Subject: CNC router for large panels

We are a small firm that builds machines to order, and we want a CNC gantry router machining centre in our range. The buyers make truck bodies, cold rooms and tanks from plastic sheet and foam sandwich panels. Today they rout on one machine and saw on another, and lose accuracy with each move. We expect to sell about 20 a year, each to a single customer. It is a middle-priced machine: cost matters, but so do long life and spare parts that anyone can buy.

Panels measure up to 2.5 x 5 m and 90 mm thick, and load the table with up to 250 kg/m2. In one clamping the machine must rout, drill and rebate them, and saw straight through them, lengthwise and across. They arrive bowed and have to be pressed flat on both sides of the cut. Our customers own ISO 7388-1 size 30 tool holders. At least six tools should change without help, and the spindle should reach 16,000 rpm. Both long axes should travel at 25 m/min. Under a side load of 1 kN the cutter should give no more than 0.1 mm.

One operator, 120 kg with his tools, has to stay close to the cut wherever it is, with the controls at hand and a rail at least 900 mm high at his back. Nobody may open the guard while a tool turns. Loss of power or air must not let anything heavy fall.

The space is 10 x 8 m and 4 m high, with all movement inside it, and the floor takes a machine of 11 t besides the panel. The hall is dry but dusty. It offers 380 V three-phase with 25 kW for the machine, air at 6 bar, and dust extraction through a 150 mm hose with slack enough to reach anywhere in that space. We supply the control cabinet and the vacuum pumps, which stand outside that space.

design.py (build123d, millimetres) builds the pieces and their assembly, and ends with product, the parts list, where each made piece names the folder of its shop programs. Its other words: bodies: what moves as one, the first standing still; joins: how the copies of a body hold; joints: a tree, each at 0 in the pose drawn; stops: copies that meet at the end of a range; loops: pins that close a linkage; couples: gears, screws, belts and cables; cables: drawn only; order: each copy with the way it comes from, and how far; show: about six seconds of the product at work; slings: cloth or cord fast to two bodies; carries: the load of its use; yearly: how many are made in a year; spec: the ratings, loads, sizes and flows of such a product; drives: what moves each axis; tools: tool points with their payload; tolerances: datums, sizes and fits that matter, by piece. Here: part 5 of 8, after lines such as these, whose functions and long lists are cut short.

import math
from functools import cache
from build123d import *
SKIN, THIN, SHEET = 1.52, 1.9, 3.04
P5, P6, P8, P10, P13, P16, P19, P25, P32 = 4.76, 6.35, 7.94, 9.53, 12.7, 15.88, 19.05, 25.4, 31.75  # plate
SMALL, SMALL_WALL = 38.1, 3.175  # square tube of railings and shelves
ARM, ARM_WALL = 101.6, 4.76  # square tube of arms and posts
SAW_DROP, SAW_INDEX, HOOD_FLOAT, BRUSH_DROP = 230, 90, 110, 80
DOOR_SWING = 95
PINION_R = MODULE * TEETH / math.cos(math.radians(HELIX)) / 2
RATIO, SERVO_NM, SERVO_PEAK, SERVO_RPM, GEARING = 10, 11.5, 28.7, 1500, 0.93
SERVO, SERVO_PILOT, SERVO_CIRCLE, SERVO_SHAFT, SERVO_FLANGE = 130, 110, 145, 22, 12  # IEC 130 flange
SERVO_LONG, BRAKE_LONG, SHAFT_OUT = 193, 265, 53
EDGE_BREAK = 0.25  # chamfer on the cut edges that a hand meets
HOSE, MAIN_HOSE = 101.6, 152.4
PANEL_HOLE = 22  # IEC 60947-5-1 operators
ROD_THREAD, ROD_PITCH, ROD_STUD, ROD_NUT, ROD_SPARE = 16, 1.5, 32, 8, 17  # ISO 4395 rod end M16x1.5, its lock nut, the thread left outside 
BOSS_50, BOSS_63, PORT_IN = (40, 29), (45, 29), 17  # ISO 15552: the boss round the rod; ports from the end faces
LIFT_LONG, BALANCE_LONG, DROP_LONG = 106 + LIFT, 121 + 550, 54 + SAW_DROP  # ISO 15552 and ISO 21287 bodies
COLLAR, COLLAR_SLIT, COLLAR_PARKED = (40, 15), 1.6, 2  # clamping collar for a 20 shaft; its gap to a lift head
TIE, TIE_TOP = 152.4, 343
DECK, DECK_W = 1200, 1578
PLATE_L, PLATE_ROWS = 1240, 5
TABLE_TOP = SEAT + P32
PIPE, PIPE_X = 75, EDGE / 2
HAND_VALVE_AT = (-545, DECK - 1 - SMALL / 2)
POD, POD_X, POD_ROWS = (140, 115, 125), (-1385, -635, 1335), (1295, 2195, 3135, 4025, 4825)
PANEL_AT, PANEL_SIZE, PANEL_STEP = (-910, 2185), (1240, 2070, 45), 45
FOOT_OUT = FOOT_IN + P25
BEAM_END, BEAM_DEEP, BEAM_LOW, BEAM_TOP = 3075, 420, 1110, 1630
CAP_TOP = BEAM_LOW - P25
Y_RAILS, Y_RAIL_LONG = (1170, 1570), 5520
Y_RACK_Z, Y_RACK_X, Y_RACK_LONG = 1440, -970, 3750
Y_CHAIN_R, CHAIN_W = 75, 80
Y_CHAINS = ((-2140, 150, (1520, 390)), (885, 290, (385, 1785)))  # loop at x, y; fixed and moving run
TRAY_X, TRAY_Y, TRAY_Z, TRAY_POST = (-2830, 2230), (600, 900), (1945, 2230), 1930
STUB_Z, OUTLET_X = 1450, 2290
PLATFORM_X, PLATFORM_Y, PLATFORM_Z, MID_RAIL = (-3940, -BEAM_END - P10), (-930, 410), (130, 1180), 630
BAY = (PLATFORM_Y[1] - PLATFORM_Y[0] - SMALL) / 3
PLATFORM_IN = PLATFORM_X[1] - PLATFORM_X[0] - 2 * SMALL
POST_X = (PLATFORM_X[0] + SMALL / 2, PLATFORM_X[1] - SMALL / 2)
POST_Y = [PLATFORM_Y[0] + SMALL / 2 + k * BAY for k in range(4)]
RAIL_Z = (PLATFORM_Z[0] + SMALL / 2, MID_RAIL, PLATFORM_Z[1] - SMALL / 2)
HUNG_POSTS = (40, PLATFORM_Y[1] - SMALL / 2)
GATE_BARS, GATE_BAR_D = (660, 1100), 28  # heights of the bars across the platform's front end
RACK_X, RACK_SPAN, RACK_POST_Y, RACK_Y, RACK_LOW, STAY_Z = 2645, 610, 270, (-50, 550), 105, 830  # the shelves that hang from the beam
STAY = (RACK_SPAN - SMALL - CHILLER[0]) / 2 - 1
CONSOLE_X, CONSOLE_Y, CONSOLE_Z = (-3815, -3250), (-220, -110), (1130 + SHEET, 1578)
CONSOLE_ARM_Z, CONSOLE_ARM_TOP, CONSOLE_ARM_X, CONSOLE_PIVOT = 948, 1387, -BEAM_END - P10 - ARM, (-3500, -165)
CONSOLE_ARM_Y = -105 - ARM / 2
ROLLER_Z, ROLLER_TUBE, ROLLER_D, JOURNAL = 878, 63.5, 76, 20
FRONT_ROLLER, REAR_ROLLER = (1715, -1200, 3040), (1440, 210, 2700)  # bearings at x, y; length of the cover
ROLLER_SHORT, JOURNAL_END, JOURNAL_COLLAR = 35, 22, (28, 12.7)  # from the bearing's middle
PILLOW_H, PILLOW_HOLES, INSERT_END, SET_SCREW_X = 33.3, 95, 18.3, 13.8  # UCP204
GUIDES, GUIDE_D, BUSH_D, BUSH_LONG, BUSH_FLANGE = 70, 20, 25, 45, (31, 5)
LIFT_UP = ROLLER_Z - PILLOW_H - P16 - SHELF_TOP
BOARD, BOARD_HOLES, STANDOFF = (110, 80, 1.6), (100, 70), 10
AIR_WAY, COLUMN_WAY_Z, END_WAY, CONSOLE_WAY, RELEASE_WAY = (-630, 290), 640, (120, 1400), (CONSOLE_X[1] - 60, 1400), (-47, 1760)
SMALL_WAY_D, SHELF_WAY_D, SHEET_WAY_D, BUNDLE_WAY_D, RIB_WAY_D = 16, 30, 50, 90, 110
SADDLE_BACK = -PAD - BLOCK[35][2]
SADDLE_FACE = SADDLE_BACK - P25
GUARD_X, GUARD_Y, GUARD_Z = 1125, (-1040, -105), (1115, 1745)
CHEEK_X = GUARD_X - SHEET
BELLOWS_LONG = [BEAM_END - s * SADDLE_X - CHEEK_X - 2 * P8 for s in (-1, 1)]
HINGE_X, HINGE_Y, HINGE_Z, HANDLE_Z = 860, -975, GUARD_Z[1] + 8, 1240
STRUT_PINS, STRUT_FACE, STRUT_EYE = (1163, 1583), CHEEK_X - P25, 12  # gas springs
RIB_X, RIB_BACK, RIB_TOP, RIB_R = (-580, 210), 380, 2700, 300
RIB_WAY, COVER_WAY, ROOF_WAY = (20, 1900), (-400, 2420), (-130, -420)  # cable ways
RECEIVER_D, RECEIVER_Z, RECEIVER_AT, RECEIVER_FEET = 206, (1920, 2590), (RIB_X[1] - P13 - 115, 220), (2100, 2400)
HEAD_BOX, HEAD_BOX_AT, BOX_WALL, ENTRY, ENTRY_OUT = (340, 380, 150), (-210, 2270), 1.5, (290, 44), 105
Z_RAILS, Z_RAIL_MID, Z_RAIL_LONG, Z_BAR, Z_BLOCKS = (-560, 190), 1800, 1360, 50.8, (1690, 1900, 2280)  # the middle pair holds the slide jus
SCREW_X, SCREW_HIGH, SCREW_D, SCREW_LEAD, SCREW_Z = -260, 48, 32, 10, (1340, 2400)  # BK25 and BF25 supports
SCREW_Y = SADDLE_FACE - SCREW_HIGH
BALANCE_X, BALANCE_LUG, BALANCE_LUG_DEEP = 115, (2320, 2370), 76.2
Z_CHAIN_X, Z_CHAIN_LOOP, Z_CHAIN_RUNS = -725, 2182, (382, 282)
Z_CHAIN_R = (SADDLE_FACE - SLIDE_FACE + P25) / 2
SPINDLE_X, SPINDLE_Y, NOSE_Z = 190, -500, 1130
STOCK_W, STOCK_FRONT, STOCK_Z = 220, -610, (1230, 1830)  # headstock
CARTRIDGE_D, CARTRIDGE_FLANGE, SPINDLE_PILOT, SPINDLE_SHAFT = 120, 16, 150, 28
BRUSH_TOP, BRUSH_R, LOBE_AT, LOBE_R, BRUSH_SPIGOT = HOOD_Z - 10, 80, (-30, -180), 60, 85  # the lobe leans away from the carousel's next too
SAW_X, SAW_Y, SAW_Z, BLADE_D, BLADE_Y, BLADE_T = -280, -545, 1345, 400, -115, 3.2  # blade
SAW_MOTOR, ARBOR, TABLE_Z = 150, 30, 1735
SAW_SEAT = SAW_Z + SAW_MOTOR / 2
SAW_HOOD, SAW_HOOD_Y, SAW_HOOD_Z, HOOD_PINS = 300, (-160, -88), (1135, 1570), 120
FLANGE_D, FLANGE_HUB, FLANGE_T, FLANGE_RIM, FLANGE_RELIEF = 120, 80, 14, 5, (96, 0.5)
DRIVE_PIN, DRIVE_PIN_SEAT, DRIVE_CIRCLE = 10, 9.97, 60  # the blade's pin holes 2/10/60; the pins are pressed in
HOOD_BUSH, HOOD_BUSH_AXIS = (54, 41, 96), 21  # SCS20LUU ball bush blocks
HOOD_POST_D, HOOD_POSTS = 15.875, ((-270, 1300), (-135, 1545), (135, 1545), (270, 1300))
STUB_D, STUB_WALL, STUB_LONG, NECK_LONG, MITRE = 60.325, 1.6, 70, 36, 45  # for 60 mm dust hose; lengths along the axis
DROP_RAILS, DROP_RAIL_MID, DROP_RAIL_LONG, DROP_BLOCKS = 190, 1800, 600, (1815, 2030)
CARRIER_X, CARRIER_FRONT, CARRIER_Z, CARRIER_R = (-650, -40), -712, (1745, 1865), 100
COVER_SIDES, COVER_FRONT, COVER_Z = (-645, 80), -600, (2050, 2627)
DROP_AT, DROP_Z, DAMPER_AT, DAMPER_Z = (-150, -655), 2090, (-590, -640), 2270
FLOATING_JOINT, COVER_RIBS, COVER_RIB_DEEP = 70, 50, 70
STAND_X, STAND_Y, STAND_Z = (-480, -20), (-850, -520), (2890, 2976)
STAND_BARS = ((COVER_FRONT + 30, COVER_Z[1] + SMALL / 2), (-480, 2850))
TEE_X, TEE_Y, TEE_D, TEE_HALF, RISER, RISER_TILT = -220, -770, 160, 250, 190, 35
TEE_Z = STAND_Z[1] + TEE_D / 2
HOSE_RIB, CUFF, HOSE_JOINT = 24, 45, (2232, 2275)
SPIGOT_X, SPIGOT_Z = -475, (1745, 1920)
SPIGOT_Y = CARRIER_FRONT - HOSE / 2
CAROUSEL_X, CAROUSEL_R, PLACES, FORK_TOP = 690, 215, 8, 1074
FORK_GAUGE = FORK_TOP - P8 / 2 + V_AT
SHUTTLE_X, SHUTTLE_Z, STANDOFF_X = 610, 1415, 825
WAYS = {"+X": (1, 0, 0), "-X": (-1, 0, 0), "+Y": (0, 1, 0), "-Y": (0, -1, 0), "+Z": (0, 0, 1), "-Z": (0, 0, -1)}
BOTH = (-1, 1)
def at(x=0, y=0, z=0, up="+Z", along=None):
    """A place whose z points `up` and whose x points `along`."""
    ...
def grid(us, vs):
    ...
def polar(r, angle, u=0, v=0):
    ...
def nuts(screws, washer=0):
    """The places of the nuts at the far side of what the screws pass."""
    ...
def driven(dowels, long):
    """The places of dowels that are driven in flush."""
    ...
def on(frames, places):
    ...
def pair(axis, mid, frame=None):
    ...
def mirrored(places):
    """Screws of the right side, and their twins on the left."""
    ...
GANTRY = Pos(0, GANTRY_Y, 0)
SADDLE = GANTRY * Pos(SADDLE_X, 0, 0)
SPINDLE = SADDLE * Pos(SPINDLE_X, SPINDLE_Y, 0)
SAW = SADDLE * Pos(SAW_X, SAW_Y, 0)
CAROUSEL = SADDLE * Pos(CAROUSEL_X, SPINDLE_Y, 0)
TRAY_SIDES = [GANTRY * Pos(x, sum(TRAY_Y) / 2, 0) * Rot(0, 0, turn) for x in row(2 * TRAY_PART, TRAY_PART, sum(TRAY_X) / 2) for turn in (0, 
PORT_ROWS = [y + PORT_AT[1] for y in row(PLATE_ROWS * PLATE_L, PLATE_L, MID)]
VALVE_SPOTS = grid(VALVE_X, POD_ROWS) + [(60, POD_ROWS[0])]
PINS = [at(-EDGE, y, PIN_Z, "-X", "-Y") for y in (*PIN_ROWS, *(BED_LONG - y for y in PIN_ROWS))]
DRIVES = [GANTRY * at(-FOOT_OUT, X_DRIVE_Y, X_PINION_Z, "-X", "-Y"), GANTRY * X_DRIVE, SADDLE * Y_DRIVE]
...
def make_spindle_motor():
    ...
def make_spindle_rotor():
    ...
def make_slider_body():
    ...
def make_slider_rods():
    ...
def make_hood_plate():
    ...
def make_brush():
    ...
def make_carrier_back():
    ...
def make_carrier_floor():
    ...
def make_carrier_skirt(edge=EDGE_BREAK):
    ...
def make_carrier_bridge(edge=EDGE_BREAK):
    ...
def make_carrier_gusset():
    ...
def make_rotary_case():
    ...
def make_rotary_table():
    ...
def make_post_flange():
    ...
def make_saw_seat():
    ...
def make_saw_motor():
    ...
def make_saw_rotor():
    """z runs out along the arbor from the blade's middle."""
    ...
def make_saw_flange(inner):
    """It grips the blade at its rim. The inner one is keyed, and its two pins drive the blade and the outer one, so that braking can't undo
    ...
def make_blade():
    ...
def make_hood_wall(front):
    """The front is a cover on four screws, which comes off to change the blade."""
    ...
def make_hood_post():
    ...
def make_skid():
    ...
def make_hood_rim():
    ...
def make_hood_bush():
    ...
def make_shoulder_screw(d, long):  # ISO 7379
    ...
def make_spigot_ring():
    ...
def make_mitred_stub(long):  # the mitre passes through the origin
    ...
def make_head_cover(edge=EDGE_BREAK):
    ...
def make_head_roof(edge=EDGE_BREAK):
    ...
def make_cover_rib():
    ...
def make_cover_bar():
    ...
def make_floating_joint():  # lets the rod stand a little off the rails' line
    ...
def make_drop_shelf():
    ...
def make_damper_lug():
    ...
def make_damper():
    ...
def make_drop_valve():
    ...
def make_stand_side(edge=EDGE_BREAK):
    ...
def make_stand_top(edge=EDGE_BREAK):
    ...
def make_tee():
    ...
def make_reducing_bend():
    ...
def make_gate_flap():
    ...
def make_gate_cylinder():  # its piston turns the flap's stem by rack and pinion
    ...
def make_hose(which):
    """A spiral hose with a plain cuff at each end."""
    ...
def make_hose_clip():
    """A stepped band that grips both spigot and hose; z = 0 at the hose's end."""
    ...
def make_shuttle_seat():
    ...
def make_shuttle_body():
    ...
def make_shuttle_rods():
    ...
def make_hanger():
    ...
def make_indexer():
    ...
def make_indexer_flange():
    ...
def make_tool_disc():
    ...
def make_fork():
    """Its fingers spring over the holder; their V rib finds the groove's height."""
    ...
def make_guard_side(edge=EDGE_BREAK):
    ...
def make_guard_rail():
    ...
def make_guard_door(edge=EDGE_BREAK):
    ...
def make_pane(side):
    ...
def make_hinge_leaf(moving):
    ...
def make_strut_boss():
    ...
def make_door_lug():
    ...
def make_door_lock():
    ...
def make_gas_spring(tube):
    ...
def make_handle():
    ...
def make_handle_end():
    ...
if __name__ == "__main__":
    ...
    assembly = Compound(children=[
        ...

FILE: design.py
        GANTRY * Pos(-BEAM_END - P10, 0, 0) * make_beam_end(True),  # Left beam end-1
        GANTRY * Pos(BEAM_END, 0, 0) * make_beam_end(False),  # Right beam end-1
        *[place * make_column_cap(True) for place in pair("Z", CAP_TOP + P25 / 2)],  # Beam pad
        *[place * make_y_pad(False) for place in Y_RAIL_FRAMES],  # Y rail pad
        Y_RACK_FRAME * make_y_pad(True),  # Y rack pad-1
        *[place * make_stop_lug() for place in Y_LUGS],  # Stop lug
        *[place * make_limit_cam() for place in Y_CAMS],  # Limit cam
        *[place * make_lift_cheek() for place in on(REAR_LIFTS, [Location(), Rot(0, 0, 180)])],  # Lift cheek
        *[place * make_square_tube("Y", sum(TRAY_Y) / 2 + ARM / 2 - BEAM_DEEP, ARM, ARM_WALL, edge=EDGE_BREAK) for place in [GANTRY * Pos(s * TRAY_POST, BEAM_DEEP, STUB_Z + ARM / 2) for s in BOTH]],  # Tray stub
        *[place * make_square_tube("Z", TRAY_Z[0] - P10 - STUB_Z - ARM, ARM, ARM_WALL) for place in [GANTRY * Pos(s * TRAY_POST, sum(TRAY_Y) / 2, STUB_Z + ARM) for s in BOTH]],  # Tray post
        *[place * make_tray_seat() for place in [GANTRY * Pos(s * TRAY_POST, 0, 0) for s in BOTH]],  # Tray seat
        GANTRY * Pos(OUTLET_X, BEAM_DEEP + MAIN_HOSE / 2, 1300) * make_pipe(200, MAIN_HOSE, SMALL_WALL),  # Dust outlet-1
        *[place * make_square_tube("Z", BEAM_LOW - RACK_LOW - SMALL) for place in on(SHELVES, [Pos(s * RACK_SPAN / 2, RACK_POST_Y, RACK_LOW + SMALL) for s in BOTH])],  # Shelf post
        *[place * make_square_tube("Y", RACK_Y[1] - RACK_Y[0], edge=EDGE_BREAK) for place in RUNNERS],  # Shelf runner
        *[place * make_square_tube("X", RACK_SPAN - SMALL) for place in on(SHELVES, [Pos((SMALL - RACK_SPAN) / 2, y, RACK_LOW + SMALL / 2) for y in (RACK_Y[0] + 70, RACK_Y[1] - 95)])],  # Shelf bar
        *[place * make_shelf_plate() for place in SHELVES],  # Shelf plate
        *[place * make_square_tube("X", STAY) for place in on(SHELVES[:1], [Pos(x, RACK_POST_Y, STAY_Z) for x in ((SMALL - RACK_SPAN) / 2, (RACK_SPAN - SMALL) / 2 - STAY)])],  # Chiller stay
        *[place * make_tube_cap() for place in RUNNERS],  # Tube cap
        *[place * make_lift_plate(False) for place in REAR_LIFTS],  # Rear lift plate
        *[place * make_guide_bush() for place in on(REAR_LIFTS, [at(0, s * GUIDES, 0, "-Z") for s in BOTH])],  # Guide bush

        *[place * make_cylinder(64, LIFT_LONG, 20, 46.5, BOSS_50) for place in REAR_LIFTS],  # Lift cylinder
        *[place * make_rod(20, LIFT_UP + 40, ROD_THREAD, ROD_STUD) for place in on(LIFT_HEADS[2:], [Pos(0, 0, -ROD_SPARE)])],  # Lift rod
        *[place * make_nut(ROD_THREAD, 24, ROD_NUT) for place in on(LIFT_HEADS[2:], [Pos(0, 0, -ROD_NUT)])],  # Rod nut
        *[place * make_cap_screw(8, 35) for place in on(REAR_LIFTS, LIFT_SCREWS)],  # Screw M8x35
        *[place * make_lift_head() for place in LIFT_HEADS[2:]],  # Lift head
        *[place * make_rod(GUIDE_D, LIFT_UP + 45, 12, 15) for place in on(LIFT_HEADS[2:], [Pos(0, s * GUIDES, 0) for s in BOTH])],  # Guide rod
        *[place * make_collar() for place in REAR_COLLARS],  # Stop collar
        *[place * make_cap_screw(6, 16) for place in on(REAR_COLLARS, COLLAR_SCREW)],  # Screw M6x16
        *[place * make_cap_screw(10, 35) for place in on(REAR_LIFTS, REAR_LIFT_BOLTS)],  # Screw M10x35
        *[place * make_grommet(BUNDLE_WAY_D, 82, P10) for place in [GANTRY * Pos(*spot, BEAM_TOP) for spot in CHAIN_WAYS]],  # Grommet 90 long
        *[place * make_cap_screw(16, 45) for place in mirrored(CAP_BOLTS)],  # Screw M16x45
        *[place * make_dowel(12, 45) for place in mirrored(driven(CAP_DOWELS, 45))],  # Dowel 12x45
        *[place * make_hand_cover() for place in HAND_COVERS],  # Hand hole cover
        *[place * make_button_screw(6, 12) for place in on(HAND_COVERS, HAND_SCREWS)],  # Button screw M6x12
        *[place * make_y_rail_seat() for place in Y_RAIL_FRAMES],  # Y rail seat
        Y_RACK_FRAME * make_y_rack_seat(),  # Y rack seat-1
        *[place * make_rail(35, Y_RAIL_LONG) for place in Y_RAIL_FRAMES],  # Y rail
        *[place * make_block(35) for place in on([SADDLE], Y_CARRIAGE)],  # Guide block 35
        *[place * make_cap_screw(8, 30) for place in on(Y_RAIL_FRAMES, Y_RAIL_SCREWS)],  # Screw M8x30
        Y_RACK_FRAME * make_rack(Y_RACK_LONG),  # Y rack-1
        *[place * make_cap_screw(6, 30) for place in Y_RACK_SCREWS.within(Y_RACK_FRAME)],  # Screw M6x30
        *[place * make_dowel(5, 35) for place in driven(Y_RACK_DOWELS.within(Y_RACK_FRAME), 35)],  # Dowel 5x35
        # rollers
        *[place * make_lift_plate(True) for place in FRONT_LIFTS],  # Front lift plate
        *[place * make_guide_bush() for place in on(FRONT_LIFTS, [Pos(0, s * GUIDES, P19) for s in BOTH])],  # Guide bush
        *[place * make_cylinder(64, LIFT_LONG, 20, 46.5, BOSS_50) for place in FRONT_LIFTS],  # Lift cylinder
        *[place * make_rod(20, LIFT_UP + 40, ROD_THREAD, ROD_STUD) for place in on(LIFT_HEADS[:2], [Pos(0, 0, -ROD_SPARE)])],  # Lift rod
        *[place * make_nut(ROD_THREAD, 24, ROD_NUT) for place in on(LIFT_HEADS[:2], [Pos(0, 0, -ROD_NUT)])],  # Rod nut
        *[place * make_cap_screw(8, 35) for place in on(FRONT_LIFTS, LIFT_SCREWS)],  # Screw M8x35
        *[place * make_lift_head() for place in LIFT_HEADS[:2]],  # Lift head
        *[place * make_rod(GUIDE_D, LIFT_UP + 45, 12, 15) for place in on(LIFT_HEADS[:2], [Pos(0, s * GUIDES, 0) for s in BOTH])],  # Guide rod
        *[place * make_collar() for place in FRONT_COLLARS],  # Stop collar
        *[place * make_cap_screw(6, 16) for place in on(FRONT_COLLARS, COLLAR_SCREW)],  # Screw M6x16
        *[place * make_cap_screw(10, 35) for place in on(FRONT_LIFTS, FRONT_LIFT_BOLTS)],  # Screw M10x35
        ROLLERS[0] * make_roller_tube(2 * (FRONT_ROLLER[0] - ROLLER_SHORT), ROLLER_TUBE, P6, edge=EDGE_BREAK),  # Front roller tube-1
        *[place * make_journal() for place in [ROLLERS[0] * at(s * FRONT_ROLLER[0], 0, 0, way) for s, way in ((-1, "-X"), (1, "+X"))]],  # Journal
        ROLLERS[0] * make_roller_tube(FRONT_ROLLER[2], ROLLER_D, (ROLLER_D - ROLLER_TUBE) / 2 - 0.05),  # Front roller cover-1
        *[place * make_pillow_block() for place in LIFT_HEADS[:2]],  # Pillow block
        *[place * make_bearing_insert() for place in INSERTS[0]],  # Bearing insert
        *[place * make_set_screw() for place in on(INSERTS[0], [Pos(SET_SCREW_X, 0, JOURNAL / 2 + 6)])],  # Set screw M6x6
        *[place * make_cap_screw(10, 30) for place in on(LIFT_HEADS[:2], PILLOW_BOLTS)],  # Screw M10x30
        ROLLERS[1] * make_roller_tube(2 * (REAR_ROLLER[0] - ROLLER_SHORT), ROLLER_TUBE, P6, edge=EDGE_BREAK),  # Rear roller tube-1
        *[place * make_journal() for place in [ROLLERS[1] * at(s * REAR_ROLLER[0], 0, 0, way) for s, way in ((-1, "-X"), (1, "+X"))]],  # Journal
        ROLLERS[1] * make_roller_tube(REAR_ROLLER[2], ROLLER_D, (ROLLER_D - ROLLER_TUBE) / 2 - 0.05),  # Rear roller cover-1
        *[place * make_pillow_block() for place in LIFT_HEADS[2:]],  # Pillow block
        *[place * make_bearing_insert() for place in INSERTS[1]],  # Bearing insert
        *[place * make_set_screw() for place in on(INSERTS[1], [Pos(SET_SCREW_X, 0, JOURNAL / 2 + 6)])],  # Set screw M6x6
        *[place * make_cap_screw(10, 30) for place in on(LIFT_HEADS[2:], PILLOW_BOLTS)],  # Screw M10x30
        # tray, platform and chiller
        GANTRY * make_tray_floor(-1),  # Left tray floor-1
        GANTRY * make_tray_floor(1),  # Right tray floor-1
        *[place * make_tray_side() for place in TRAY_SIDES],  # Tray side
        *[place * make_cap_screw(8, 12) for place in on([GANTRY * Pos(s * TRAY_POST, 0, 0) for s in BOTH], TRAY_SCREWS)],  # Screw M8x12
        *[place * make_square_tube("Y", PLATFORM_Y[1] - PLATFORM_Y[0], edge=EDGE_BREAK) for place in [GANTRY * Pos(x, PLATFORM_Y[0], RAIL_Z[0]) for x in POST_X]],  # Long rail
        *[place * make_square_tube("X", PLATFORM_IN) for place in [GANTRY * Pos(PLATFORM_X[0] + SMALL, y, RAIL_Z[0]) for y in POST_Y]],  # Cross rail
        GANTRY * make_platform_floor(),  # Platform floor-1
        *[place * make_square_tube("Z", RAIL_Z[2] - RAIL_Z[0] - SMALL) for place in [GANTRY * Pos(POST_X[0], y, PLATFORM_Z[0] + SMALL) for y in POST_Y]],  # Railing post
        GANTRY * Pos(POST_X[1], POST_Y[0], 0) * make_tall_post(True),  # Arm post-1
        *[place * make_tall_post(False) for place in [GANTRY * Pos(POST_X[1], y, 0) for y in HUNG_POSTS]],  # Hung post
        *[place * make_square_tube("Y", BAY - SMALL) for place in [GANTRY * Pos(POST_X[0], y + SMALL / 2, RAIL_Z[1]) for y in POST_Y[:3]]],  # Bay rail
        GANTRY * Pos(POST_X[1], POST_Y[0] + SMALL / 2, RAIL_Z[1] + SMALL) * make_square_tube("Y", HUNG_POSTS[0] - POST_Y[0] - SMALL),  # Inner rail-1
        GANTRY * Pos(POST_X[0], PLATFORM_Y[0], RAIL_Z[2]) * make_square_tube("Y", PLATFORM_Y[1] - PLATFORM_Y[0], edge=EDGE_BREAK),  # Long rail-3
        *[place * make_square_tube("X", PLATFORM_IN) for place in [GANTRY * Pos(PLATFORM_X[0] + SMALL, POST_Y[3], z) for z in RAIL_Z[1:]]],  # Cross rail
        GANTRY * make_platform_screen(),  # Platform screen-1
        *[place * make_cap_screw(8, 50) for place in on([GANTRY], PLATFORM_BOLTS + ARM_BOLTS)],  # Screw M8x50
        SHELVES[0] * make_chiller(),  # Chiller-1
        *[place * make_cap_screw(6, 16) for place in CHILLER_SCREWS.within(SHELVES[0])],  # Screw M6x16
        *[place * make_lock_nut(6) for place in on(SHELVES[:1], nuts(CHILLER_SCREWS))],  # Lock nut M6
        # saddle
        SADDLE * make_saddle(),  # Saddle-1
        *[place * make_saddle_cheek() for place in [SADDLE * Pos(x, 0, 0) for x in (-CHEEK_X, CHEEK_X - P10)]],  # Saddle cheek
        SADDLE * make_chain_bridge(),  # Chain bridge-1
        SADDLE * make_motor_seat(),  # Motor seat-1
        *[place * make_saddle_rib() for place in [SADDLE * Pos(x, 0, 0) for x in (RIB_X[0], RIB_X[1] - P13)]],  # Saddle rib
        *[place * make_z_bar() for place in on([SADDLE], Z_RAIL_FRAMES)],  # Z rail bar
        *[place * make_stop_lug() for place in Z_LUGS + Z_SENSOR_LUGS],  # Stop lug
        DRIVES[2] * make_jack_block(),  # Jack block-3
        SADDLE * Pos(STANDOFF_X, SPINDLE_Y + 32 + P19, SHUTTLE_Z) * make_square_tube("Y", SADDLE_FACE - SPINDLE_Y - 32 - P19, TIE, P10),  # Shuttle post-1
        SADDLE * make_shuttle_seat(),  # Shuttle seat-1
        *[place * make_grommet(RIB_WAY_D, 102, P13) for place in [SADDLE * at(x, *RIB_WAY, way) for x, way in zip(RIB_X, ("-X", "+X"))]],  # Grommet 110
        *[place * make_cap_screw(10, 40) for place in on(on([SADDLE], Y_CARRIAGE), BLOCK_SCREWS)],  # Screw M10x40
        *[place * make_buffer() for place in on(Y_LUGS + Z_LUGS, [ON_LUG])],  # Buffer
        *[place * make_limit_switch() for place in [SADDLE * at(Y_SENSOR[0], SADDLE_FACE, Y_SENSOR[1], "-Y"), *on(Z_SENSOR_LUGS, [ON_LUG])]],  # Limit switch
        *[place * make_bellows_frame() for place in BELLOWS_FRAMES],  # Bellows frame
        *[place * make_cap_screw(6, 16) for place in mirrored(BELLOWS_END_SCREWS)],  # Screw M6x16
        *[place * make_cap_screw(6, 16) for place in on([SADDLE], CHEEK_SCREWS[0] + CHEEK_SCREWS[1])],  # Screw M6x16
        GANTRY * Pos(P8 - BEAM_END, 0, 0) * make_bellows(BELLOWS_LONG[0]),  # Left bellows-1
        SADDLE * Pos(CHEEK_X + P8, 0, 0) * make_bellows(BELLOWS_LONG[1]),  # Right bellows-1
        *[place * make_chain_bracket(CHAIN_W) for place in on([GANTRY], Y_CHAIN_ENDS[0] + Y_CHAIN_ENDS[1])],  # Chain bracket
        *[place * make_cap_screw(6, 12) for place in on([GANTRY], Y_CHAIN_SCREWS[0][0] + Y_CHAIN_SCREWS[0][1])],  # Screw M6x12
        *[place * make_cap_screw(6, 10) for place in on([GANTRY], Y_CHAIN_SCREWS[1][0] + Y_CHAIN_SCREWS[1][1])],  # Screw M6x10
        GANTRY * Y_CHAIN_FRAMES[0] * make_chain(Y_CHAINS[0][2], Y_CHAIN_R, CHAIN_W),  # Left Y chain-1
        GANTRY * Y_CHAIN_FRAMES[1] * make_chain(Y_CHAINS[1][2], Y_CHAIN_R, CHAIN_W),  # Right Y chain-1
        SADDLE * HEAD_BOX_FRAME * make_head_box(),  # Head box-1
        *[place * make_cap_screw(6, 10) for place in HEAD_BOX_SCREWS.within(SADDLE * HEAD_BOX_FRAME)],  # Screw M6x10
        SADDLE * HEAD_BOX_FRAME * make_cable_entry(),  # Cable entry-1
        *[place * make_standoff() for place in on(BOARDS[1:], STANDOFF_STUDS)],  # Standoff
        *[place * make_io_board() for place in on(BOARDS[1:], [Pos(0, 0, STANDOFF)])],  # IO board
        *[place * make_cap_screw(3, 6) for place in on(BOARDS[1:], BOARD_SCREWS)],  # Screw M3x6
        ISLANDS[1] * make_island(6),  # Valve island-2
        *[place * make_cap_screw(6, 12) for place in on([ISLANDS[1]], ISLAND_SCREWS)],  # Screw M6x12
        SADDLE * HEAD_TERMINALS * make_island(26),  # Terminal block-2
        *[place * make_cap_screw(6, 12) for place in on([SADDLE * HEAD_TERMINALS], ISLAND_SCREWS)],  # Screw M6x12
        SADDLE * HEAD_BOX_FRAME * make_head_box_lid(),  # Head box lid-1
        *[place * make_button_screw(5, 12) for place in HEAD_LID_SCREWS.within(SADDLE * HEAD_BOX_FRAME)],  # Button screw M5x12
        SADDLE * Pos(*RECEIVER_AT, 0) * make_receiver(),  # Air receiver-1
        *[place * make_cap_screw(8, 20) for place in RECEIVER_SCREWS.within(SADDLE)],  # Screw M8x20
        EARTHS[2] * make_earth_lug(),  # Earth lug-3
        *[place * make_cap_screw(6, 10) for place in EARTH_SCREW.within(EARTHS[2])],  # Screw M6x10
        SADDLE * make_rear_cover(),  # Rear cover-1
        *[place * make_button_screw(6, 12) for place in on([SADDLE], REAR_COVER_SCREWS[0] + REAR_COVER_SCREWS[1])],  # Button screw M6x12
        SADDLE * Pos(SCREW_X, 30, RIB_TOP + THIN) * make_grommet(SHEET_WAY_D, 42, SKIN),  # Grommet 50-1
        # Z axis
        *[place * make_z_rail_seat() for place in on([SADDLE], Z_RAIL_FRAMES)],  # Z rail seat
        *[place * make_rail(30, Z_RAIL_LONG) for place in on([SADDLE], Z_RAIL_FRAMES)],  # Z rail
        *[place * make_cap_screw(8, 30) for place in on(on([SADDLE], Z_RAIL_FRAMES), Z_RAIL_SCREWS)],  # Screw M8x30
        *[place * make_block(30) for place in on([SADDLE], Z_CARRIAGE)],  # Guide block 30
        SCREW * make_ball_screw(),  # Ball screw-1
        SCREW * make_ball_nut(),  # Ball nut-1
        SCREW * make_nut_housing(),  # Nut housing-1
        *[place * make_cap_screw(8, 30) for place in NUT_SCREWS.within(SADDLE)],  # Screw M8x30
        SADDLE * make_support(True),  # Fixed support-1
        SCREW * Pos(0, 0, SCREW_Z[1] + 42.03) * make_nut(25, 35, 18),  # Locknut-1
        SADDLE * make_support(False),  # Floating support-1
        SCREW * Pos(0, 0, SCREW_Z[1] + 78) * make_coupling(62, 80, 20, SERVO_SHAFT),  # Z coupling-1
        *[place * make_cap_screw(10, 80) for place in on([SADDLE], SUPPORT_SCREWS[0] + SUPPORT_SCREWS[1])],  # Screw M10x80
        SADDLE * Z_SERVO * make_servo_case(BRAKE_LONG),  # Z servo case-1
        SADDLE * Z_SERVO * make_servo_rotor(BRAKE_LONG),  # Z servo rotor-1
        *[place * make_cap_screw(8, 30) for place in SERVO_SCREWS.within(SADDLE * Z_SERVO)],  # Screw M8x30
        *[place * make_cylinder(75, BALANCE_LONG, 20, 56.5, BOSS_63) for place in on([SADDLE], BALANCERS)],  # Balance cylinder
        *[place * make_rod(20, 770, ROD_THREAD, ROD_STUD) for place in [SADDLE * at(SCREW_X + s * BALANCE_X, SCREW_Y, BALANCE_LUG[1] + ROD_NUT + 2, "-Z") for s in BOTH]],  # Balance rod
        *[place * make_nut(ROD_THREAD, 24, ROD_NUT) for place in [SADDLE * Pos(SCREW_X + s * BALANCE_X, SCREW_Y, BALANCE_LUG[1]) for s in BOTH]],  # Rod nut
        *[place * make_cap_screw(8, 40) for place in on(on([SADDLE], BALANCERS), BALANCE_SCREWS)],  # Screw M8x40
        *[place * make_balance_lug() for place in on([SADDLE], BALANCE_LUGS)],  # Balance lug
        SADDLE * make_z_plate(),  # Z plate-1
        *[place * make_cap_screw(10, 35) for place in on([SADDLE], [*on(Z_CARRIAGE, Z_BLOCK_SCREWS), *HOUSING_SCREWS, *on(BALANCE_LUGS, LUG_SCREWS)])],  # Screw M10x35
        EARTHS[3] * make_earth_lug(),  # Earth lug-4
        *[place * make_cap_screw(6, 10) for place in EARTH_SCREW.within(EARTHS[3])],  # Screw M6x10
        SADDLE * make_chain_bar(),  # Chain bar-1
        *[place * make_cap_screw(8, 40) for place in CHAIN_BAR_SCREWS.within(SADDLE)],  # Screw M8x40
        *[place * make_chain_bracket(CHAIN_W) for place in on([SADDLE], Z_CHAIN_ENDS)],  # Chain bracket
        *[place * make_cap_screw(6, 12) for place in Z_CHAIN_SCREWS[0].within(SADDLE)],  # Screw M6x12
        *[place * make_cap_screw(6, 12) for place in Z_CHAIN_SCREWS[1].within(SADDLE)],  # Screw M6x12
        SADDLE * Z_CHAIN * make_chain(Z_CHAIN_RUNS, Z_CHAIN_R, CHAIN_W),  # Z chain-1
        # spindle
        SPINDLE * make_stock_back(),  # Headstock back-1
        SPINDLE * make_stock_plate(False),  # Headstock floor-1
        *[place * make_stock_side() for place in [SPINDLE, SPINDLE * Pos(STOCK_W - P13, 0, 0)]],  # Headstock side
        SPINDLE * make_stock_plate(True),  # Headstock top-1
        SPINDLE * make_cartridge(),  # Spindle cartridge-1
        SPINDLE * make_spindle_shaft(),  # Spindle shaft-1
        SPINDLE * Pos(0, 0, NOSE_Z) * make_tool(True),  # Slot cutter-1
        *[place * make_cap_screw(8, 35) for place in CARTRIDGE_SCREWS.within(SPINDLE)],  # Screw M8x35
        SPINDLE * make_slider_body(),  # Brush cylinder-1
        SPINDLE * make_slider_rods(),  # Brush rods-1
        *[place * make_cap_screw(6, 60) for place in SLIDER_SCREWS.within(SPINDLE)],  # Screw M6x60
        SPINDLE * make_hood_plate(),  # Hood plate-1
        SADDLE * Pos(*HOOD_AT, BRUSH_TOP) * make_pipe(BRUSH_SPIGOT, HOSE, SMALL_WALL),  # Hood spigot-1
        SPINDLE * make_brush(),  # Brush-1
        *[place * make_cap_screw(8, 16) for place in BRUSH_SCREWS.within(SPINDLE)],  # Screw M8x16
        *[place * make_cap_screw(12, 45) for place in STOCK_SCREWS.within(SADDLE)],  # Screw M12x45
        *[place * make_dowel(10, 45) for place in driven(STOCK_DOWELS.within(SADDLE), 45)],  # Dowel 10x45
        SPINDLE * Pos(0, 0, 1706) * make_coupling(70, 90, SPINDLE_SHAFT, SPINDLE_SHAFT),  # Spindle coupling-1
        SPINDLE * make_spindle_motor(),  # Spindle motor-1
        SPINDLE * make_spindle_rotor(),  # Spindle rotor-1
        *[place * make_cap_screw(12, 40) for place in SPINDLE_MOTOR_SCREWS.within(SPINDLE)],  # Screw M12x40
        SPINDLE * make_stock_cover(),  # Headstock cover-1
        *[place * make_button_screw(6, 12) for place in STOCK_COVER_SCREWS.within(SPINDLE)],  # Button screw M6x12
        GROMMETS[4] * make_grommet(SMALL_WAY_D, 11, SHEET),  # Grommet 16-4
        # saw
        *[place * make_rail(25, DROP_RAIL_LONG) for place in on([SADDLE], DROP_RAIL_FRAMES)],  # Drop rail
        *[place * make_cap_screw(6, 30) for place in on(on([SADDLE], DROP_RAIL_FRAMES), DROP_RAIL_SCREWS)],  # Screw M6x30
        *[place * make_block(25) for place in on([SADDLE], DROP_CARRIAGE)],  # Guide block 25
        SADDLE * make_carrier_back(),  # Carrier back-1
        SADDLE * make_carrier_floor(),  # Carrier floor-1
        *[place * make_carrier_gusset() for place in [SADDLE * Pos(SAW_X + s * 128, 0, 0) for s in BOTH]],  # Carrier gusset
        SADDLE * make_carrier_skirt(),  # Carrier skirt-1
        SADDLE * make_carrier_bridge(),  # Carrier bridge-1

        SADDLE * Pos(SPIGOT_X, SPIGOT_Y, SPIGOT_Z[0]) * make_pipe(SPIGOT_Z[1] - SPIGOT_Z[0], HOSE, SMALL_WALL),  # Saw spigot-1
        SADDLE * Pos(SPIGOT_X, SPIGOT_Y, SPIGOT_Z[0]) * make_spigot_ring(),  # Spigot ring-1
        ELBOW * make_mitred_stub(NECK_LONG),  # Spigot neck-1
        STUBS[0] * make_mitred_stub(STUB_LONG),  # Hood stub-1
        *[place * make_cap_screw(8, 30) for place in on(on([SADDLE], DROP_CARRIAGE), DROP_BLOCK_SCREWS)],  # Screw M8x30
        SAW * make_rotary_case(),  # Rotary case-1
        SAW * make_rotary_table(),  # Rotary table-1
        *[place * make_cap_screw(8, 30) for place in ROTARY_SCREWS.within(SADDLE)],  # Screw M8x30
        SAW * make_saw_seat(),  # Saw seat-1
        SAW * Pos(0, 0, SAW_SEAT + P13) * make_pipe(TABLE_Z - P13 - SAW_SEAT - P13, 76.2, P6),  # Saw post-1
        SAW * make_post_flange(),  # Post flange-1
        *[place * make_dowel(8, 24) for place in driven(POST_DOWELS.within(SAW), 24)],  # Dowel 8x24
        SAW * make_saw_motor(),  # Saw motor-1
        ARBOR_FRAME * make_saw_rotor(),  # Saw rotor-1
        *[place * make_cap_screw(10, 30) for place in SAW_MOTOR_SCREWS.within(SAW)],  # Screw M10x30
        ARBOR_FRAME * Pos(0, 0, -BLADE_T / 2) * Rot(180, 0, 0) * make_saw_flange(True),  # Drive flange-1
        *[place * make_dowel(DRIVE_PIN, 24) for place in [ARBOR_FRAME * Pos(*spot, -BLADE_T / 2 - FLANGE_T) for spot in DRIVE_PINS]],  # Dowel 10x24
        ARBOR_FRAME * make_blade(),  # Saw blade-1
        ARBOR_FRAME * Pos(0, 0, BLADE_T / 2) * make_saw_flange(False),  # Saw flange-1
        ARBOR_FRAME * Pos(0, 0, BLADE_T / 2 + FLANGE_T) * make_nut(24, 36, 21.5),  # Nut M24-1
        SAW * make_hood_wall(False),  # Hood back-1
        SAW * make_hood_rim(),  # Hood rim-1
        *[place * make_hood_post() for place in [SAW * at(x, SAW_HOOD_Y[1] - SHEET, z, "-Y") for x, z in HOOD_POSTS]],  # Hood post
        STUBS[1] * make_mitred_stub(STUB_LONG),  # Hood stub-2
        *[place * make_hood_bush() for place in HOOD_GUIDES],  # Hood bush
        *[place * make_button_screw(6, 12) for place in on(HOOD_GUIDES, BUSH_BLOCK_SCREWS)],  # Button screw M6x12
        SAW * make_hood_wall(True),  # Hood front-1
        *[place * make_button_screw(6, 12) for place in HOOD_COVER_SCREWS.within(SAW)],  # Button screw M6x12
        *[place * make_skid() for place in [SAW * Pos(0, y, 0) for y in (SAW_HOOD_Y[1], SAW_HOOD_Y[0] - SHEET - P10)]],  # Hood skid
        *[place * make_button_screw(5, 12) for place in on([SAW], SKID_SCREWS[0] + SKID_SCREWS[1])],  # Button screw M5x12
        *[place * make_rod(GUIDE_D, HOOD_BUSH[2] + HOOD_FLOAT + COLLAR[1] + 4, 12, 12) for place in on(HOOD_GUIDES, [Rot(180, 0, 0)])],  # Hood shaft
        *[place * make_collar() for place in HOOD_COLLARS],  # Stop collar
        *[place * make_cap_screw(6, 16) for place in on(HOOD_COLLARS, COLLAR_SCREW)],  # Screw M6x16
        *[place * make_cap_screw(8, 30) for place in POST_SCREWS.within(SAW)],  # Screw M8x30
        # head cover and dust extraction
        SADDLE * Pos(*DAMPER_AT, CARRIER_Z[1]) * make_damper(),  # Damper-1
        SADDLE * Pos(*DAMPER_AT, DAMPER_Z) * make_rod(16, 340, 12, 12),  # Damper rod-1
        SADDLE * make_head_cover(),  # Head cover-1
        SADDLE * make_head_roof(),  # Head roof-1
        SADDLE * make_cover_bar(),  # Cover bar-1
        *[place * make_cover_rib() for place in [SADDLE * Pos(DROP_AT[0] + s * COVER_RIBS, 0, 0) for s in BOTH]],  # Cover rib
        SADDLE * make_drop_shelf(),  # Drop shelf-1
        SADDLE * make_damper_lug(),  # Damper lug-1
        *[place * make_stand_side() for place in [SADDLE * Pos(x, 0, 0) for x in (STAND_X[0], STAND_X[1] - P5)]],  # Stand side
        *[place * make_square_tube("X", STAND_X[1] - STAND_X[0] - 2 * P5) for place in [SADDLE * Pos(STAND_X[0] + P5, *spot) for spot in STAND_BARS]],  # Stand bar
        SADDLE * make_stand_top(),  # Stand top-1
        SADDLE * Pos(TEE_X, TEE_Y, TEE_Z) * make_tee(),  # Duct tee-1
        *[place * make_reducing_bend() for place in BENDS],  # Reducing bend
        *[place * make_gate_cylinder() for place in on(BENDS, [GATE])],  # Gate cylinder
        *[place * make_gate_flap() for place in FLAPS],  # Gate flap
        SADDLE * make_drop_valve(),  # Drop valve-1
        *[place * make_cap_screw(6, 16) for place in DROP_VALVE_SCREWS.within(SADDLE)],  # Screw M6x16
        *[place * make_lock_nut(6) for place in on([SADDLE], nuts(DROP_VALVE_SCREWS))],  # Lock nut M6
        SADDLE * at(COVER_SIDES[1], *COVER_WAY, "+X") * make_grommet(BUNDLE_WAY_D, 82, P5),  # Grommet 90-1
        SADDLE * Pos(*ROOF_WAY, COVER_Z[1]) * make_grommet(SHEET_WAY_D, 42, P5),  # Grommet 50 long-1
        *[place * make_cap_screw(8, 20) for place in HEAD_COVER_SCREWS.within(SADDLE)],  # Screw M8x20
        SADDLE * Pos(*DROP_AT, CARRIER_Z[1]) * make_floating_joint(),  # Floating joint-1
        *[place * make_nut(ROD_THREAD, 24, ROD_NUT) for place in [SADDLE * Pos(*DROP_AT, z) for z in (CARRIER_Z[1] - P13 - ROD_NUT, CARRIER_Z[1] + FLOATING_JOINT)]],  # Rod nut
        SADDLE * DROP_CYLINDER * make_cylinder(95, DROP_LONG, 20, 72, screw=10),  # Drop cylinder-1
        SADDLE * at(*DROP_AT, CARRIER_Z[1] + FLOATING_JOINT + ROD_NUT + 2, "-Z") * make_rod(20, 410, ROD_THREAD, ROD_STUD),  # Drop rod-1
        *[place * make_cap_screw(10, 30) for place in DROP_SCREWS.within(SADDLE * DROP_CYLINDER)],  # Screw M10x30
        *[place * make_hose_clip() for place in CLIPS],  # Hose clip
        SADDLE * make_hose(0),  # Left hose-1
        SADDLE * make_hose(1),  # Right hose-1
        SADDLE * Pos(*JOINT_AT, HOSE_JOINT[0] - 40) * make_pipe(HOSE_JOINT[1] - HOSE_JOINT[0] + 80, HOSE, 1.5),  # Hose connector-1
        *[place * make_hose_clip() for place in JOINT_CLIPS],  # Hose clip
        SADDLE * make_hose(2),  # Stretch hose-1
        # tool carousel
        SADDLE * make_shuttle_body(),  # Shuttle body-1
        SADDLE * make_shuttle_rods(),  # Shuttle rods-1
        *[place * make_cap_screw(10, 65) for place in SHUTTLE_SCREWS.within(SADDLE)],  # Screw M10x65
        CAROUSEL * make_indexer(),  # Indexer-1
        CAROUSEL * make_indexer_flange(),  # Indexer flange-1
        SADDLE * make_hanger(),  # Carousel hanger-1
        *[place * make_cap_screw(8, 30) for place in INDEXER_SCREWS.within(SADDLE)],  # Screw M8x30
        CAROUSEL * make_tool_disc(),  # Tool disc-1
        *[place * make_cap_screw(6, 20) for place in DISC_SCREWS.within(CAROUSEL)],  # Screw M6x20
        *[place * make_fork() for place in on([CAROUSEL], FORKS)],  # Tool fork
        *[place * make_ring(6.4, 18, 1.6) for place in on(on([CAROUSEL], FORKS), FORK_SCREWS)],  # Fork washer
        *[place * make_cap_screw(6, 30) for place in on(on(on([CAROUSEL], FORKS), FORK_SCREWS), [Pos(0, 0, 1.6)])],  # Screw M6x30
        *[place * make_cap_screw(8, 30) for place in HANGER_SCREWS.within(SADDLE)],  # Screw M8x30
        CAROUSEL * FORKS[3] * Pos(CAROUSEL_R, 0, FORK_GAUGE) * make_tool(False),  # Spare tool-1
        # guard
        SADDLE * make_guard_rail(),  # Guard rail-1
        *[place * make_guard_side() for place in [SADDLE * Pos(x, 0, 0) for x in (-GUARD_X, CHEEK_X)]],  # Guard side
        *[place * make_square_tube("Y", GUARD_Y[1] - HINGE_Y - 22 - SMALL / 2 - 5) for place in [SADDLE * Pos(s * (CHEEK_X - SMALL / 2), HINGE_Y + 22 + SMALL / 2, GUARD_Z[1] - SMALL / 2 - 5) for s in BOTH]],  # Guard stay
        *[place * make_strut_boss() for place in STRUT_SEATS[0]],  # Strut boss
        DOOR_SENSOR_LUG * make_stop_lug(),  # Stop lug-11
        DOOR_SENSOR_LUG * ON_LUG * make_limit_switch(),  # Door switch-1
        DOOR_LOCK_LUG * make_stop_lug(),  # Stop lug-12
        DOOR_LOCK_LUG * ON_LUG * make_door_lock(),  # Door lock-1
        *[place * make_stud() for place in on(on(on([SADDLE], SIDE_PANES), SIDE_PANE_STUDS), [Rot(180, 0, 0)])],  # Stud
        *[place * make_pane(True) for place in on([SADDLE], SIDE_PANES)],  # Side window
        *[place * make_ring(5.3, 15, 1) for place in on(on([SADDLE], SIDE_PANES), nuts(SIDE_PANE_STUDS))],  # Pane washer
        *[place * make_lock_nut(5) for place in on(on([SADDLE], SIDE_PANES), nuts(SIDE_PANE_STUDS, 1))],  # Lock nut M5
        *[place * make_button_screw(6, 12) for place in on([SADDLE], GUARD_SCREWS[0] + GUARD_SCREWS[1])],  # Button screw M6x12
        SADDLE * make_guard_door(),  # Guard door-1
        *[place * make_door_lug() for place in STRUT_SEATS[1]],  # Door lug
        *[place * make_stud() for place in on(on(on([SADDLE], PANES), PANE_STUDS), [Rot(180, 0, 0)])],  # Stud
        *[place * make_pane(False) for place in on([SADDLE], PANES)],  # Front window
        *[place * make_ring(5.3, 15, 1) for place in on(on([SADDLE], PANES), nuts(PANE_STUDS))],  # Pane washer
        *[place * make_lock_nut(5) for place in on(on([SADDLE], PANES), nuts(PANE_STUDS, 1))],  # Lock nut M5
        SADDLE * make_handle(),  # Handle bar-1
        *[place * make_handle_end() for place in [SADDLE * Pos(-340, 0, 0), SADDLE]],  # Handle end
        *[place * make_button_screw(6, 12) for place in HANDLE_SCREWS.within(SADDLE)],  # Button screw M6x12
        *[place * make_hinge_leaf(False) for place in HINGES],  # Hinge leaf
        *[place * make_hinge_leaf(True) for place in HINGES],  # Door leaf
        *[place * make_button_screw(5, 16) for place in on(HINGES, HINGE_SCREWS[0])],  # Button screw M5x16
        *[place * make_button_screw(5, 16) for place in on(HINGES, HINGE_SCREWS[1])],  # Button screw M5x16
        *[place * make_lock_nut(5) for place in on(HINGES, nuts(HINGE_SCREWS[1]))],  # Lock nut M5
        *[place * make_gas_spring(False) for place in STRUTS],  # Gas spring rod
        *[place * make_gas_spring(True) for place in STRUTS],  # Gas spring tube
        *[place * make_shoulder_screw(10, STRUT_EYE) for place in STRUT_SEATS[0] + STRUT_SEATS[1]],  # Strut pin
        # console
        GANTRY * Pos(CONSOLE_ARM_X, CONSOLE_ARM_Y, CONSOLE_ARM_Z) * make_square_tube("Z", CONSOLE_ARM_TOP - CONSOLE_ARM_Z, ARM, ARM_WALL, edge=EDGE_BREAK),  # Console upright-1
        GANTRY * make_console_lug(),  # Console lug-1
        GANTRY * Pos(CONSOLE_PIVOT[0] + ARM / 2, CONSOLE_ARM_Y, CONSOLE_ARM_Z + ARM / 2) * make_square_tube("X", CONSOLE_ARM_X - CONSOLE_PIVOT[0] - ARM, ARM, ARM_WALL),  # Console arm-1
        GANTRY * make_console_knuckle(),  # Console knuckle-1
        GANTRY * Pos(*CONSOLE_PIVOT, CONSOLE_ARM_Z + ARM_WALL) * make_pipe(ARM - 2 * ARM_WALL, 25.4, SMALL_WALL),  # Knuckle spacer-1
        GANTRY * at(CONSOLE_PIVOT[0], CONSOLE_PIVOT[1] - 62, CONSOLE_ARM_Z + ARM / 2, "-Y") * make_knuckle_end(),  # Knuckle end-1
        GANTRY * Pos(*CONSOLE_PIVOT, CONSOLE_ARM_Z + ARM) * make_console_post(),  # Console post-1
        *[place * make_cap_screw(10, 30) for place in CONSOLE_BOLTS.within(GANTRY)],  # Screw M10x30
        GANTRY * make_keyboard_tray(),  # Keyboard tray-1
        GANTRY * make_console_shell(),  # Console shell-1
        *[place * make_clinch_nut() for place in on([GANTRY], nuts(CONSOLE_BACK_SCREWS, SHEET))],  # Clinch nut
        *[place * make_console_side() for place in [GANTRY * Pos(x, 0, 0) for x in (CONSOLE_X[0], CONSOLE_X[1] - SHEET)]],  # Console side
        GANTRY * make_console_plate(),  # Console plate-1
        GANTRY * at(*CONSOLE_PIVOT, CONSOLE_ARM_Z, "-Z") * make_cap_screw(16, 220),  # Screw M16x220-1
        GANTRY * Pos(*CONSOLE_PIVOT, CONSOLE_Z[0] + SHEET + P10) * make_nut(16, 24, 14.8),  # Nut M16-1
        GANTRY * make_computer(),  # Panel computer-1
        GANTRY * make_screen(),  # Screen-1
        *[place * make_button_screw(5, 8) for place in SCREEN_SCREWS.within(GANTRY)],  # Button screw M5x8
        KEYS[0] * make_operator(40, 22),  # Red button-1
        KEYS[1] * make_operator(28, 14),  # Green button-2
        KEYS[2] * make_operator(46, 40),  # Emergency stop-1
        KEYS[3] * make_operator(64, 30),  # Handwheel-1
        *[place * make_nut(PANEL_HOLE, 27, 5) for place in on(KEYS, [Pos(0, 0, -SHEET - 5)])],  # Panel nut
        GROMMETS[2] * make_grommet(SMALL_WAY_D, 11, SHEET),  # Grommet 16-5
        GANTRY * make_console_back(),  # Console back-1
        *[place * make_button_screw(5, 8) for place in CONSOLE_BACK_SCREWS.within(GANTRY)],  # Button screw M5x8
        GANTRY * at(CONSOLE_WAY[0], CONSOLE_Y[1] + SKIN, CONSOLE_WAY[1], "+Y") * make_grommet(SHEET_WAY_D, 42, SKIN),  # Grommet 50-2
        GANTRY * at(-BEAM_END - P10, *END_WAY, "-X") * make_grommet(SHEET_WAY_D, 42, P5),  # Grommet 50 long-2
        GANTRY * Pos(CONSOLE_X[0] + 235, -320, CONSOLE_Z[0]) * make_keyboard(),  # Keyboard-1
        GANTRY * Pos(CONSOLE_X[1] - 55, -325, CONSOLE_Z[0]) * make_mouse(),  # Mouse-1
        # platform gate
        GANTRY * make_platform_gate(),  # Platform gate-1
        GANTRY * Pos(PLATFORM_X[0] + SMALL, POST_Y[0], GATE_BARS[1] + 1.5) * make_bar_catch(),  # Bar catch-1
        *[place * make_cap_screw(8, 20) for place in GATE_SCREWS.within(GANTRY)],  # Screw M8x20
        # work holding
        *[place * make_sealing_cord() for place in PODS],  # Sealing cord
        *[place * make_pod() for place in PODS],  # Vacuum pod
        *[place * make_pod_lip() for place in PODS],  # Pod lip
        *[place * make_pod_valve() for place in [Pos(x, y, TABLE_TOP) for x, y in VALVE_SPOTS]],  # Pod valve
        Pos(*HAND_VALVE_AT, TABLE_TOP) * make_hand_valve(),  # Hand valve-1
        *[place * make_cap_screw(6, 16) for place in HAND_VALVE_SCREWS.within(Pos(*HAND_VALVE_AT, TABLE_TOP))],  # Screw M6x16
        Pos(-PIPE_X, PORT_ROWS[0], TABLE_TOP) * make_port_plug(),  # Port plug-1
        Pos(*PANEL_AT, TABLE_TOP + POD[2]) * make_panel(),  # Panel-1
    ])


# ================================================================ product
STEEL, SHEET_STEEL, ALUMINIUM, SHEET_ALUMINIUM = "mild steel S235", "steel DC01", "aluminium 6061-T6", "aluminium 5052-H32"
ACETAL, NYLON = "acetal (POM)", "PA6"
CREAM, BRIGHT, BLACKED, DARK = "#d8d5bd paint", "steel", "blackened steel", "#4c4a46 steel"
BLACK, GREY, RED, PAPERED = "black plastic", "grey plastic", "#c8321e plastic", "#dba45e plastic"
RACK_SET = "helical rack set, module 2, hardened and ground, with 30-tooth pinion"
REDUCER = "planetary reducer 10:1, frame 120, 230 Nm, taper roller output bearings"
FEED_SERVO = "AC servo motor 380 V 1.8 kW 11.5 Nm 1500 rpm with absolute encoder"
BRAKE_SERVO = "AC servo motor 380 V 1.8 kW 11.5 Nm 1500 rpm with absolute encoder and brake 16 Nm"
BALL_SCREW = "ball screw 32 x 10 with flanged nut"
CARTRIDGE = "liquid-cooled spindle cartridge ISO 30: ceramic bearings, air seal, drawbar with clamp switches, and tool"
SPINDLE_SERVO = "spindle servo motor 380 V 9 kW 9.5 Nm 18000 rpm with encoder and fan"
SAW_DRIVE = "saw motor 380 V 5.5 kW 17.5 Nm 3000 rpm with encoder"
ROTARY = "pneumatic rotary actuator 90 degrees 50 Nm with crossed roller table and position switches"
INDEXER = "servo gear motor 230 V 400 W, 30 Nm at its flange, with absolute encoder"
LIFT_CYLINDER = "air cylinder ISO 15552, bore 50, stroke 250, rod extended, with position switch and a pilot check valve on the lifting side"
BALANCE_CYLINDER = "air cylinder ISO 15552, bore 63, stroke 550, rod extended"
DROP_ACTUATOR = "air cylinder ISO 21287, bore 80, stroke 230, rod extended, with position switches and pilot check valve"
BRUSH_CYLINDER = "guided air cylinder, bore 32, stroke 80, with position switches and pilot check valve"
PIN_CYLINDER = "air cylinder for a pop-up locating pin, bore 50, stroke 110, rod 25, double-acting"
VACUUM_POD = "vacuum pod 140 x 115 x 125 with sealing lip and side nipple"
EPOXY, ENCLOSURE = "steel-filled epoxy casting resin for guideway seats, 120 MPa", "steel enclosure IP65, 340 x 380 x 150, with gasketed lid"
SHUTTLE_CYLINDER = "guided air cylinder, bore 40, stroke 285, with position switches"
GATE_BEND = "steel reducing bend 160 / 100 with butterfly gate and spring-return air actuator 1.5 Nm"
DAMPER, PILLOW_BLOCK = "hydraulic damper, stroke 230", "pillow block bearing UCP204"
GAUGE, OILER, COMPUTER = "vacuum gauge 100, panel flange", "oil pump 24 V 30 W with 1 l tank", "panel computer 21.5 inch, 24 V 60 W"
HANDLE, HINGE, GAS_SPRING = "tubular handle 340", "torque hinge 8 Nm", "gas spring 8/19, 200 N, stroke 208, with eyes"
LIFT_GATE = "lift-up platform gate 780, two linked bars that fall shut, with weld-on catch and two-channel switch in its hinge"
PINION_TURN = 180 / (math.pi * PINION_R)  # degrees a millimetre
FEED_N = RATIO * GEARING / PINION_R * 1000  # newtons at the rack for one N m of the motor
SCREW_N = 2 * math.pi * 0.9 / SCREW_LEAD * 1000
FEED_SPEED = SERVO_RPM * 6 / RATIO / PINION_TURN
SIDES = ("left", "right")
PIN_AXES = [f"pin {k}" for k in range(1, len(PINS) + 1)]
POD_PLATES = [1 + int((y - DECK) / PLATE_L) + PLATE_ROWS * (x > 0) for x, y in grid(POD_X, POD_ROWS)]
STRUT_STROKE = math.dist(polar(HINGE_Z - STRUT_PINS[1], DOOR_SWING), (HINGE_Z - STRUT_PINS[0], 0)) - (STRUT_PINS[1] - STRUT_PINS[0])


def made(folder, material=STEEL, finish=CREAM, **more):
    return {"folder": folder, "material": material, "finish": finish, **more}


def bought(name, material, finish, grams, **more):
    return {"bought": name, "material": material, "finish": finish, "grams": grams, **more}


def copies(piece, first, last):
    return [f"{piece}-{k}" for k in range(first, last + 1)]


def joined(kind, one, *others):
    return [[one, other, kind] for other in others]


def put(way, travel, *names, **more):
    return {"put": list(names), "from": WAYS.get(way, way), "travel": travel, **more}


def in_turn(way, travel, *names):
    return [put(way, travel, name) for name in names]


def joint(name, kind, base, moves, place, way, span=None, **more):
    return {"name": name, "type": kind, "on": base, "moves": moves, "at": tuple(place.position), "axis": WAYS[way], **({"range": span} if span else {}), **more}


def unit(follows, drive, ratio, *between):
    return {"follows": follows, "drive": drive, "ratio": ratio, "between": between, "unit": True}


def drive(name, by, rated, peak, speed, **more):
    return {"joint": name, "by": by, "rated": round(rated, 1), "peak": round(peak, 1), "speed": round(speed), **more}


def via(body, frame, *corners):
    """The corners of a cable's way: (x, y, z), or (x, y, z, radius of the bend)."""
    return [(body, (frame * Pos(*c[:3])).position, c[3] if len(c) > 3 else 0) for c in corners]


def cable(d, finish, *ways):
    stops = [stop for way in ways for stop in way]
    legs = [b[1] - a[1] for a, b in zip(stops, stops[1:])]
    through = [(stops[0][0], stops[0][1], legs[0])]
    for k, ((body, spot, radius), a, b) in enumerate(zip(stops[1:], legs, legs[1:])):
        room = min(a.length * (0.49 if k else 0.95), b.length * (0.49 if k < len(legs) - 2 else 0.95))
        a, b, half = a.normalized(), b.normalized(), math.radians(a.get_angle(b)) / 2
        cut = min((radius or 4 * d) * math.tan(half), room)
        crown = [(body, spot + (b - a).normalized() * cut * math.tan(half / 2), a + b)] if cut > 60 and half > 0.5 else []
        through += [(body, spot - a * cut, a), *crown, (body, spot + b * cut, b)] if cut > 1 else [(body, spot, b)]
    through.append((stops[-1][0], stops[-1][1], legs[-1]))
    return {"d": d, "finish": finish, "through": [[body, tuple(spot), tuple(way.normalized())] for body, spot, way in through]}


def bow(d, finish, *stations):
    """A hose that hangs free, through stations: (body, frame, place, heading)."""
    return {"d": d, "finish": finish, "through": [[body, tuple((frame * Pos(spot)).position), tuple(Axis(spot, way).located(frame).direction)] for body, frame, spot, way in stations]}


# ---------------------------------------------------------------- cable ways; u and v set a cable's place in its bundle; inside
LEAD, SCREENED, RED_TUBE, BLUE_TUBE, DUST = "black rubber", "#2f6b3a rubber", "#e03a2e rubber", "#3548b8 rubber", "#d3b9a0 plastic"
EARTH_WIRE, OIL_TUBE = "#8fae2a rubber", "#e8e4d0 plastic"
TERMINAL = 64  # height of terminals and valves
FOOT_TOP, HEAD_TOP, BEAM_MID = FOOT_OUT + TERMINAL, SADDLE_BACK + TERMINAL, (BEAM_LOW + BEAM_TOP) / 2
ENTRY_Y, UNDER_BOX, BEHIND_BOX = SADDLE_BACK + ENTRY_OUT, HEAD_BOX_AT[1] - HEAD_BOX[1] / 2 - 45, SADDLE_BACK + HEAD_BOX[2] + 18
